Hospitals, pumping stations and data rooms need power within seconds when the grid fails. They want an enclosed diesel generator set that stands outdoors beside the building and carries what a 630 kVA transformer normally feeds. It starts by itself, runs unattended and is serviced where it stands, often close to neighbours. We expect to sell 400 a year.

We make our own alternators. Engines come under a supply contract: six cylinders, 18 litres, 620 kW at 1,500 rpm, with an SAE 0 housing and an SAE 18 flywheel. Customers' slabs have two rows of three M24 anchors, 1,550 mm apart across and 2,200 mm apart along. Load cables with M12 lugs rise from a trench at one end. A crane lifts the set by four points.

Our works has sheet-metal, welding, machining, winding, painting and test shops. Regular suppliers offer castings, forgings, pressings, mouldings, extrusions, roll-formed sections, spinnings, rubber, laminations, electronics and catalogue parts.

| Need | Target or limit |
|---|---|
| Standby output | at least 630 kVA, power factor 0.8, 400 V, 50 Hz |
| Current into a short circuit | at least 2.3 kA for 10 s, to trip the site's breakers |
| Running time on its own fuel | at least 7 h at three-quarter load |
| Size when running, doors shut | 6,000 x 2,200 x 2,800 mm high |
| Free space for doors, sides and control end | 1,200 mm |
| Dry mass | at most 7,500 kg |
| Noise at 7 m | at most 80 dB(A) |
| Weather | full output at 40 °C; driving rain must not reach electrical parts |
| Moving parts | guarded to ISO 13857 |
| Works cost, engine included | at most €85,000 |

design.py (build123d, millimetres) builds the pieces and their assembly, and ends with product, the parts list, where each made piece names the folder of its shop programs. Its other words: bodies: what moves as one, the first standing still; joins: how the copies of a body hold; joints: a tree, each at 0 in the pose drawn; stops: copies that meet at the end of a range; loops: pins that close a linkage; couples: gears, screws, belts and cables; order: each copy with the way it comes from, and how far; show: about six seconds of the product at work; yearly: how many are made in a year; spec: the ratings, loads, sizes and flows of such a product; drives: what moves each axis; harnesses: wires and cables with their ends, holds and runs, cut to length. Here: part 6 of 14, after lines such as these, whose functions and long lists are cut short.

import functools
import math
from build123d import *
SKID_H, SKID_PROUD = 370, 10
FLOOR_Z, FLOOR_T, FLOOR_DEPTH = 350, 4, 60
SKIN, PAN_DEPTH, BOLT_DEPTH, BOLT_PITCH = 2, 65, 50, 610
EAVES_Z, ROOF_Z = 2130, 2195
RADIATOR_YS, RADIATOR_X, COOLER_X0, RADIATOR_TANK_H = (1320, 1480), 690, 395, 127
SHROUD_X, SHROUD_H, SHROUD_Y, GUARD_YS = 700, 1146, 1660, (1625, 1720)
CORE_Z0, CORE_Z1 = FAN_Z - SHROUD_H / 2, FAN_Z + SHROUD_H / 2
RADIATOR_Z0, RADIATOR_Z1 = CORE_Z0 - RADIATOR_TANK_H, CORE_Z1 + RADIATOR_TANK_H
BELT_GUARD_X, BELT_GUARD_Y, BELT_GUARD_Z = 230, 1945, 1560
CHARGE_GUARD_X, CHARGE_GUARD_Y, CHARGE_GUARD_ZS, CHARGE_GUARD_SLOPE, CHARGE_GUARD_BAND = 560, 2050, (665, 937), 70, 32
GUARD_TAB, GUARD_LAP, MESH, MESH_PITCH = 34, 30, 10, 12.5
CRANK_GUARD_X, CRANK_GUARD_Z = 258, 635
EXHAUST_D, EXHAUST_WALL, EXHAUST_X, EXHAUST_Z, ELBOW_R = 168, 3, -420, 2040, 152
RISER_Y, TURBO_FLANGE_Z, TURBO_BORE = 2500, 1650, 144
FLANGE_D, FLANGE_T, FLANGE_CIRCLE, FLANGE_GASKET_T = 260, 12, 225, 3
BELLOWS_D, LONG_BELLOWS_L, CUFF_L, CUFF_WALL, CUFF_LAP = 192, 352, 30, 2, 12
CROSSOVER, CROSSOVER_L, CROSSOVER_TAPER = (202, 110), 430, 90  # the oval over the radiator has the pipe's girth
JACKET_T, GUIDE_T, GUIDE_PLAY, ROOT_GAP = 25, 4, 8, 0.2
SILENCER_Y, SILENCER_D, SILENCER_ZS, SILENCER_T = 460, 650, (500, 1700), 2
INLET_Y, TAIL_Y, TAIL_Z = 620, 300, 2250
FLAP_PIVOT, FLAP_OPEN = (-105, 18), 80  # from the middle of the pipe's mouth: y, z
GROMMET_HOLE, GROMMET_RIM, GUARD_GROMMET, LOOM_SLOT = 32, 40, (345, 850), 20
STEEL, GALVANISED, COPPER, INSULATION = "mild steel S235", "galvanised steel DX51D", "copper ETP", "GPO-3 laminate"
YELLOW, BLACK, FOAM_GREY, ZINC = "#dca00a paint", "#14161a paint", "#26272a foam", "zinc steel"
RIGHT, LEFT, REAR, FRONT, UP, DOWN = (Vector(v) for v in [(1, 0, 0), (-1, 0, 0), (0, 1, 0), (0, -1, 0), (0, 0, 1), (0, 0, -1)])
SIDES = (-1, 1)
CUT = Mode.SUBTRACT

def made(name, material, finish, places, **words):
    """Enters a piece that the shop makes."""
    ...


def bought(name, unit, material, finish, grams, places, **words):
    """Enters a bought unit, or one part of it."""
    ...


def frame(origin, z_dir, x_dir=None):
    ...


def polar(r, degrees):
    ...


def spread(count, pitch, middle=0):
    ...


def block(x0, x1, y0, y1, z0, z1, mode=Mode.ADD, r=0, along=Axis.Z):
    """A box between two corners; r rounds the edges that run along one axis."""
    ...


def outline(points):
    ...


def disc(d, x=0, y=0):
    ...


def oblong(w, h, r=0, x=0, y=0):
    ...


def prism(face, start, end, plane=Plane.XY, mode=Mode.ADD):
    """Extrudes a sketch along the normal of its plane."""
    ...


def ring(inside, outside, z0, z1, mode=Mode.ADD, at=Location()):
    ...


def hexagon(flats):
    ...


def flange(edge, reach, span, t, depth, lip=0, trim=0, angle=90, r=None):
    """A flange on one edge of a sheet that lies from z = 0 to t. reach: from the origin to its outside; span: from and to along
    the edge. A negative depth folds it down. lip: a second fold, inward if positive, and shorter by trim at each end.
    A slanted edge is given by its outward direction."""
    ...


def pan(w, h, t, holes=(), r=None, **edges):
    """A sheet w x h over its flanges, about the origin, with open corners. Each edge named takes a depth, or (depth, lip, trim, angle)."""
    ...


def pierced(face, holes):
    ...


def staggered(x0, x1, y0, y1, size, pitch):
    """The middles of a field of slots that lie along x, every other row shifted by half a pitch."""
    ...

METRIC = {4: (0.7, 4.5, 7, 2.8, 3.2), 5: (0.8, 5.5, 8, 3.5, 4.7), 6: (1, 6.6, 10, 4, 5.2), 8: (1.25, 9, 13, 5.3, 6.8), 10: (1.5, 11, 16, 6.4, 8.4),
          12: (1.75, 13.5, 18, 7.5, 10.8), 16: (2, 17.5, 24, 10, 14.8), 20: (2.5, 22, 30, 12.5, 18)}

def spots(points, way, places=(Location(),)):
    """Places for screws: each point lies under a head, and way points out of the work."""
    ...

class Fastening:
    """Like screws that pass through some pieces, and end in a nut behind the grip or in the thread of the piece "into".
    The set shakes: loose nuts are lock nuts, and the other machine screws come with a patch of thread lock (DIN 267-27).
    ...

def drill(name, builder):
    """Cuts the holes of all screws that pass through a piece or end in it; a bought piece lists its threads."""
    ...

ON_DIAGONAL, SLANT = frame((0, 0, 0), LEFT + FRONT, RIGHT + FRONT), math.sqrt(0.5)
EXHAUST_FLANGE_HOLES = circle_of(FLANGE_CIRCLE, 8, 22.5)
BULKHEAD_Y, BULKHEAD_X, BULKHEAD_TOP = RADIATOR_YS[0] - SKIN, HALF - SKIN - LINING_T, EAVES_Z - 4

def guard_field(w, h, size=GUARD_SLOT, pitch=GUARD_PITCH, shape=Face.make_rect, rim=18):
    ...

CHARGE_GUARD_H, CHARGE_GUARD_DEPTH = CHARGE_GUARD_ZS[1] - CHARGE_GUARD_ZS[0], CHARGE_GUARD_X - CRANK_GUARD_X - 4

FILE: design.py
@made("Charge guard back", STEEL, BLACK, [frame((CHARGE_GUARD_X, CHARGE_GUARD_Y, sum(CHARGE_GUARD_ZS) / 2), FRONT, RIGHT)])
def make_charge_guard_back():
    """Hexagon mesh, welded into the guard. An open slot lets the guard on and off over the connected loom."""
    h, band, xs = CHARGE_GUARD_H, CHARGE_GUARD_BAND, (8 - CHARGE_GUARD_DEPTH, -SKIN)
    low, high = band + 2 * SKIN - h / 2, h / 2 - 2 * SKIN
    way_out = GUARD_GROMMET[0] - CHARGE_GUARD_X, GUARD_GROMMET[1] - sum(CHARGE_GUARD_ZS) / 2
    mesh = staggered(low + 10, high - 10, xs[0] + 15, -20, (MESH, MESH), (MESH_PITCH, polar(MESH_PITCH, 60)[1]))
    holes = [Pos(x, y) * hexagon(MESH) for y, x in mesh if math.dist((x, y), way_out) > GROMMET_RIM / 2 + MESH / 2
             and (x > way_out[0] or abs(y - way_out[1]) > LOOM_SLOT / 2 + MESH)]
    gable = outline([(xs[0], low), (xs[1], low), (xs[1], high), (xs[0], high - xs[0] / math.tan(math.radians(CHARGE_GUARD_SLOPE)))])
    with BuildPart() as part:
        flange("bottom", h / 2 - band, xs, SKIN, (band - SKIN) / SLANT, angle=45)
        prism(pierced(gable, holes + [disc(GROMMET_HOLE, *way_out)]), 0, SKIN)
        block(xs[0], way_out[0], *spread(2, LOOM_SLOT, way_out[1]), 0, SKIN, CUT)
    return part.part


CHARGE_LIP_XS, CHARGE_LIP_YS = (238, 300), (BELT_GUARD_Y + SKIN, CHARGE_GUARD_Y - 5)


@made("Charge guard lip", STEEL, BLACK, [Pos(sum(CHARGE_LIP_XS) / 2, sum(CHARGE_LIP_YS) / 2, CHARGE_GUARD_ZS[0] - SKIN)])
def make_charge_guard_lip():
    """Welded under the guard's floor. It reaches in below the gear case, and leaves a gap of 9 there."""
    with BuildPart() as part:
        pan(CHARGE_LIP_XS[1] - CHARGE_LIP_XS[0], CHARGE_LIP_YS[1] - CHARGE_LIP_YS[0], SKIN, left=37, top=27)
    return part.part


CRANK_GUARD_XS, CRANK_GUARD_YS = (SKIN - BELT_GUARD_X, CRANK_GUARD_X), (GUARD_YS[1], BELT_GUARD_Y - SKIN)


@made("Crank guard", STEEL, BLACK, [Pos(sum(CRANK_GUARD_XS) / 2, sum(CRANK_GUARD_YS) / 2, CRANK_GUARD_Z)])
def make_crank_guard():
    """A slotted tray under the damper and the pulley. Its lip ties the halves of the fan guard."""
    w, length, rise = CRANK_GUARD_XS[1] - CRANK_GUARD_XS[0], CRANK_GUARD_YS[1] - CRANK_GUARD_YS[0], CORE_Z0 - CRANK_GUARD_Z
    with BuildPart() as part:
        pan(w, length, SKIN, guard_field(w, length), left=rise + GUARD_LAP, right=rise + GUARD_LAP, top=85, bottom=(rise - SKIN, -GUARD_TAB))
        drill("Crank guard", part)
    return part.part


WING_X0, WING_Z0 = RADIATOR_X, SKID_H + SKIN + 10


@made("Bulkhead wing", GALVANISED, YELLOW, [frame((s * (WING_X0 + BULKHEAD_X) / 2, RADIATOR_YS[0], (WING_Z0 + BULKHEAD_TOP) / 2), FRONT, RIGHT * s) for s in SIDES])
def make_bulkhead_wing():
    with BuildPart() as part:
        pan(BULKHEAD_X - WING_X0, BULKHEAD_TOP - WING_Z0, SKIN, right=30)
        drill("Bulkhead wing", part)
    return part.part


BULKHEAD_W, BULKHEAD_HEAD_ZS = 1660, (RADIATOR_Z1 - 20, ROOF_Z - 6)


@made("Bulkhead head", GALVANISED, YELLOW, [frame((0, BULKHEAD_Y, sum(BULKHEAD_HEAD_ZS) / 2), FRONT, RIGHT)])
def make_bulkhead_head():
    with BuildPart() as part:
        pan(BULKHEAD_W, BULKHEAD_HEAD_ZS[1] - BULKHEAD_HEAD_ZS[0], SKIN, top=30)
        w, h = (size + 2 * (JACKET_T + GUIDE_PLAY) for size in CROSSOVER)
        prism(oblong(w, 2 * h, h / 2, EXHAUST_X, EXHAUST_Z - h / 2 - sum(BULKHEAD_HEAD_ZS) / 2), 0, SKIN, mode=CUT)  # comes down over the lagged exhaust
        drill("Bulkhead head", part)
    return part.part


@made("Bulkhead foot", GALVANISED, YELLOW, [frame((0, BULKHEAD_Y, (WING_Z0 + RADIATOR_Z0 + 20) / 2), FRONT, RIGHT)])
def make_bulkhead_foot():
    with BuildPart() as part:
        pan(BULKHEAD_W, RADIATOR_Z0 + 20 - WING_Z0, SKIN, bottom=30)
        drill("Bulkhead foot", part)
    return part.part


# =====================================================================================================================
# Exhaust
# =====================================================================================================================
EXHAUST_BORE = EXHAUST_D - 2 * EXHAUST_WALL
RISER_Z0, ELBOW_Z, ELBOW_YS = TURBO_FLANGE_Z + FLANGE_GASKET_T + FLANGE_T, EXHAUST_Z - ELBOW_R, (INLET_Y + ELBOW_R, RISER_Y - ELBOW_R)
CUFF_FREE = CUFF_L - CUFF_LAP
BELLOWS_L = ELBOW_Z - RISER_Z0 - 2 * CUFF_FREE
CROSSOVER_Y = ELBOW_YS[0] + LONG_BELLOWS_L + 2 * CUFF_FREE
PIPE_YS = (CROSSOVER_Y + CROSSOVER_L, ELBOW_YS[1])
CROSSOVER_AT, PIPE_GUIDE = Pos(EXHAUST_X, CROSSOVER_Y, EXHAUST_Z), frame((EXHAUST_X, BULKHEAD_Y - SKIN, EXHAUST_Z), FRONT, RIGHT)
SILENCER = Pos(EXHAUST_X, SILENCER_Y, 0)
SILENCER_BORE, SILENCER_END_T = SILENCER_D - 2 * SILENCER_T, 3
SILENCER_BAFFLE_Z, PARTITION_Z, INLET_Z0, TAIL_Z0 = 880, 1320, 640, 1180
INLET_PIERCING, TAIL_PIERCING = (20, 12, spread(5, 40, 120)), (12, 16, spread(8, 40, 330))  # holes, how many in a ring, and the heights of the rings
INLET_GRIP = 2 * FLANGE_T + FLANGE_GASKET_T
INLET_Z1 = ELBOW_Z - INLET_GRIP
LEG_ANGLES, LEG_FOOT, LEG_T, LEG_W, LEG_LAP = (45, 135, 225, 315), 60, 6, 50, 120
FLAP = Pos(EXHAUST_X, TAIL_Y + FLAP_PIVOT[0], TAIL_Z + FLAP_PIVOT[1])
FLAP_ARM_T, FLAP_FORK_T, FLAP_FORK_W = 12, 3, 28
FLAP_EYE, FLAP_SLEEVE_BORE, FLAP_SLEEVE_D, FLAP_SLEEVE_L, FLAP_COLLAR = 12, 8.2, 11.7, FLAP_FORK_W / 2 - FLAP_FORK_T, (18, 4)

# The sleeves give the bolts 0.1 of stretch, which keeps the gaskets pressed; the flanges are left unlagged, so that the bolts stay cooler than the gas.
TURBO_BOLTS = Fastening("Exhaust bolt M12x60", spots([(EXHAUST_X + x, RISER_Y + y, RISER_Z0) for x, y in EXHAUST_FLANGE_HOLES], UP), ["Exhaust flange"], ["Turbocharger"],
                        grip=FLANGE_T + FLANGE_GASKET_T)
INLET_BOLTS = Fastening("Exhaust bolt M12x75", spots([(EXHAUST_X + x, INLET_Y + y, INLET_Z1) for x, y in EXHAUST_FLANGE_HOLES], DOWN), ["Exhaust flange"], nut="Exhaust nut M12", grip=INLET_GRIP)
GUIDE_BOLTS = Fastening("Bolt M8x16", spots([(x, -45, GUIDE_T) for x in spread(2, 300)], UP, [PIPE_GUIDE]), ["Pipe guide", "Bulkhead head"], nut="Metal lock nut M8", grip=GUIDE_T + SKIN)
LEGS = [SILENCER * Rot(0, 0, angle) * Pos(SILENCER_D / 2, 0, FLOOR_Z) for angle in LEG_ANGLES]
LEG_BOLTS = Fastening("Bolt M12x30", spots([(22 - LEG_FOOT, 0, LEG_T)], UP, LEGS), ["Silencer leg", "Front floor"], nut="Weld nut M12", grip=LEG_T + FLOOR_T)
FLAP_BOLT = Fastening("Bolt M8x40", spots([(FLAP_FORK_W / 2, 0, 0)], RIGHT, [FLAP]), ["Flap fork"], nut="Metal lock nut M8", grip=FLAP_FORK_W)


def flange_ring(t):
    with BuildPart() as part:
        prism(pierced(disc(FLANGE_D), [disc(EXHAUST_BORE)] + [disc(METRIC[12][1], *at) for at in EXHAUST_FLANGE_HOLES]), 0, t)
    return part.part


@made("Exhaust flange", STEEL, "#3b3633 paint", [Pos(EXHAUST_X, y, z) for y, z in ((RISER_Y, RISER_Z0 - FLANGE_T), (INLET_Y, INLET_Z1), (INLET_Y, ELBOW_Z - FLANGE_T))])
def make_exhaust_flange():
    return flange_ring(FLANGE_T)


@bought("Exhaust gasket", "exhaust flange gasket DN 150, eight holes on 225, 3 thick, soft mica on a tanged stainless core, for 900 C", "mica sheet", "#8a8062 fabric", 210,
        [Pos(EXHAUST_X, y, z) for y, z in ((RISER_Y, TURBO_FLANGE_Z), (INLET_Y, INLET_Z1 + FLANGE_T))])
def make_exhaust_gasket():
    """Gives by 0.5, which takes up the dishing of a welded flange. It is drawn unpressed"""
    return flange_ring(FLANGE_GASKET_T)


def bellows(length):
    """Formed in two plies of 0.3; each neck laps over a cuff and is seam welded to it. Folds and necks are drawn as their envelope"""
    with BuildPart() as part:
        ring(EXHAUST_D, BELLOWS_D, 0, length)
    return part.part


@made("Bellows", "stainless steel 304", "stainless steel", [Pos(EXHAUST_X, RISER_Y, RISER_Z0 + CUFF_FREE)])
def make_bellows():
    """Takes up the engine's shake on its mounts and 3 of the pipe's growth: together as much as 13 along its axis, 8% of its folds."""
    return bellows(BELLOWS_L)


@made("Long bellows", "stainless steel 304", "stainless steel", [frame((EXHAUST_X, ELBOW_YS[0] + CUFF_FREE, EXHAUST_Z), REAR)])
def make_long_bellows():
    """Takes up the pipe's growth of 12, and across its axis the silencer's rise of 10 and the engine's rock of 5:
    together as much as 30 along its axis, 9% of its folds."""
    return bellows(LONG_BELLOWS_L)
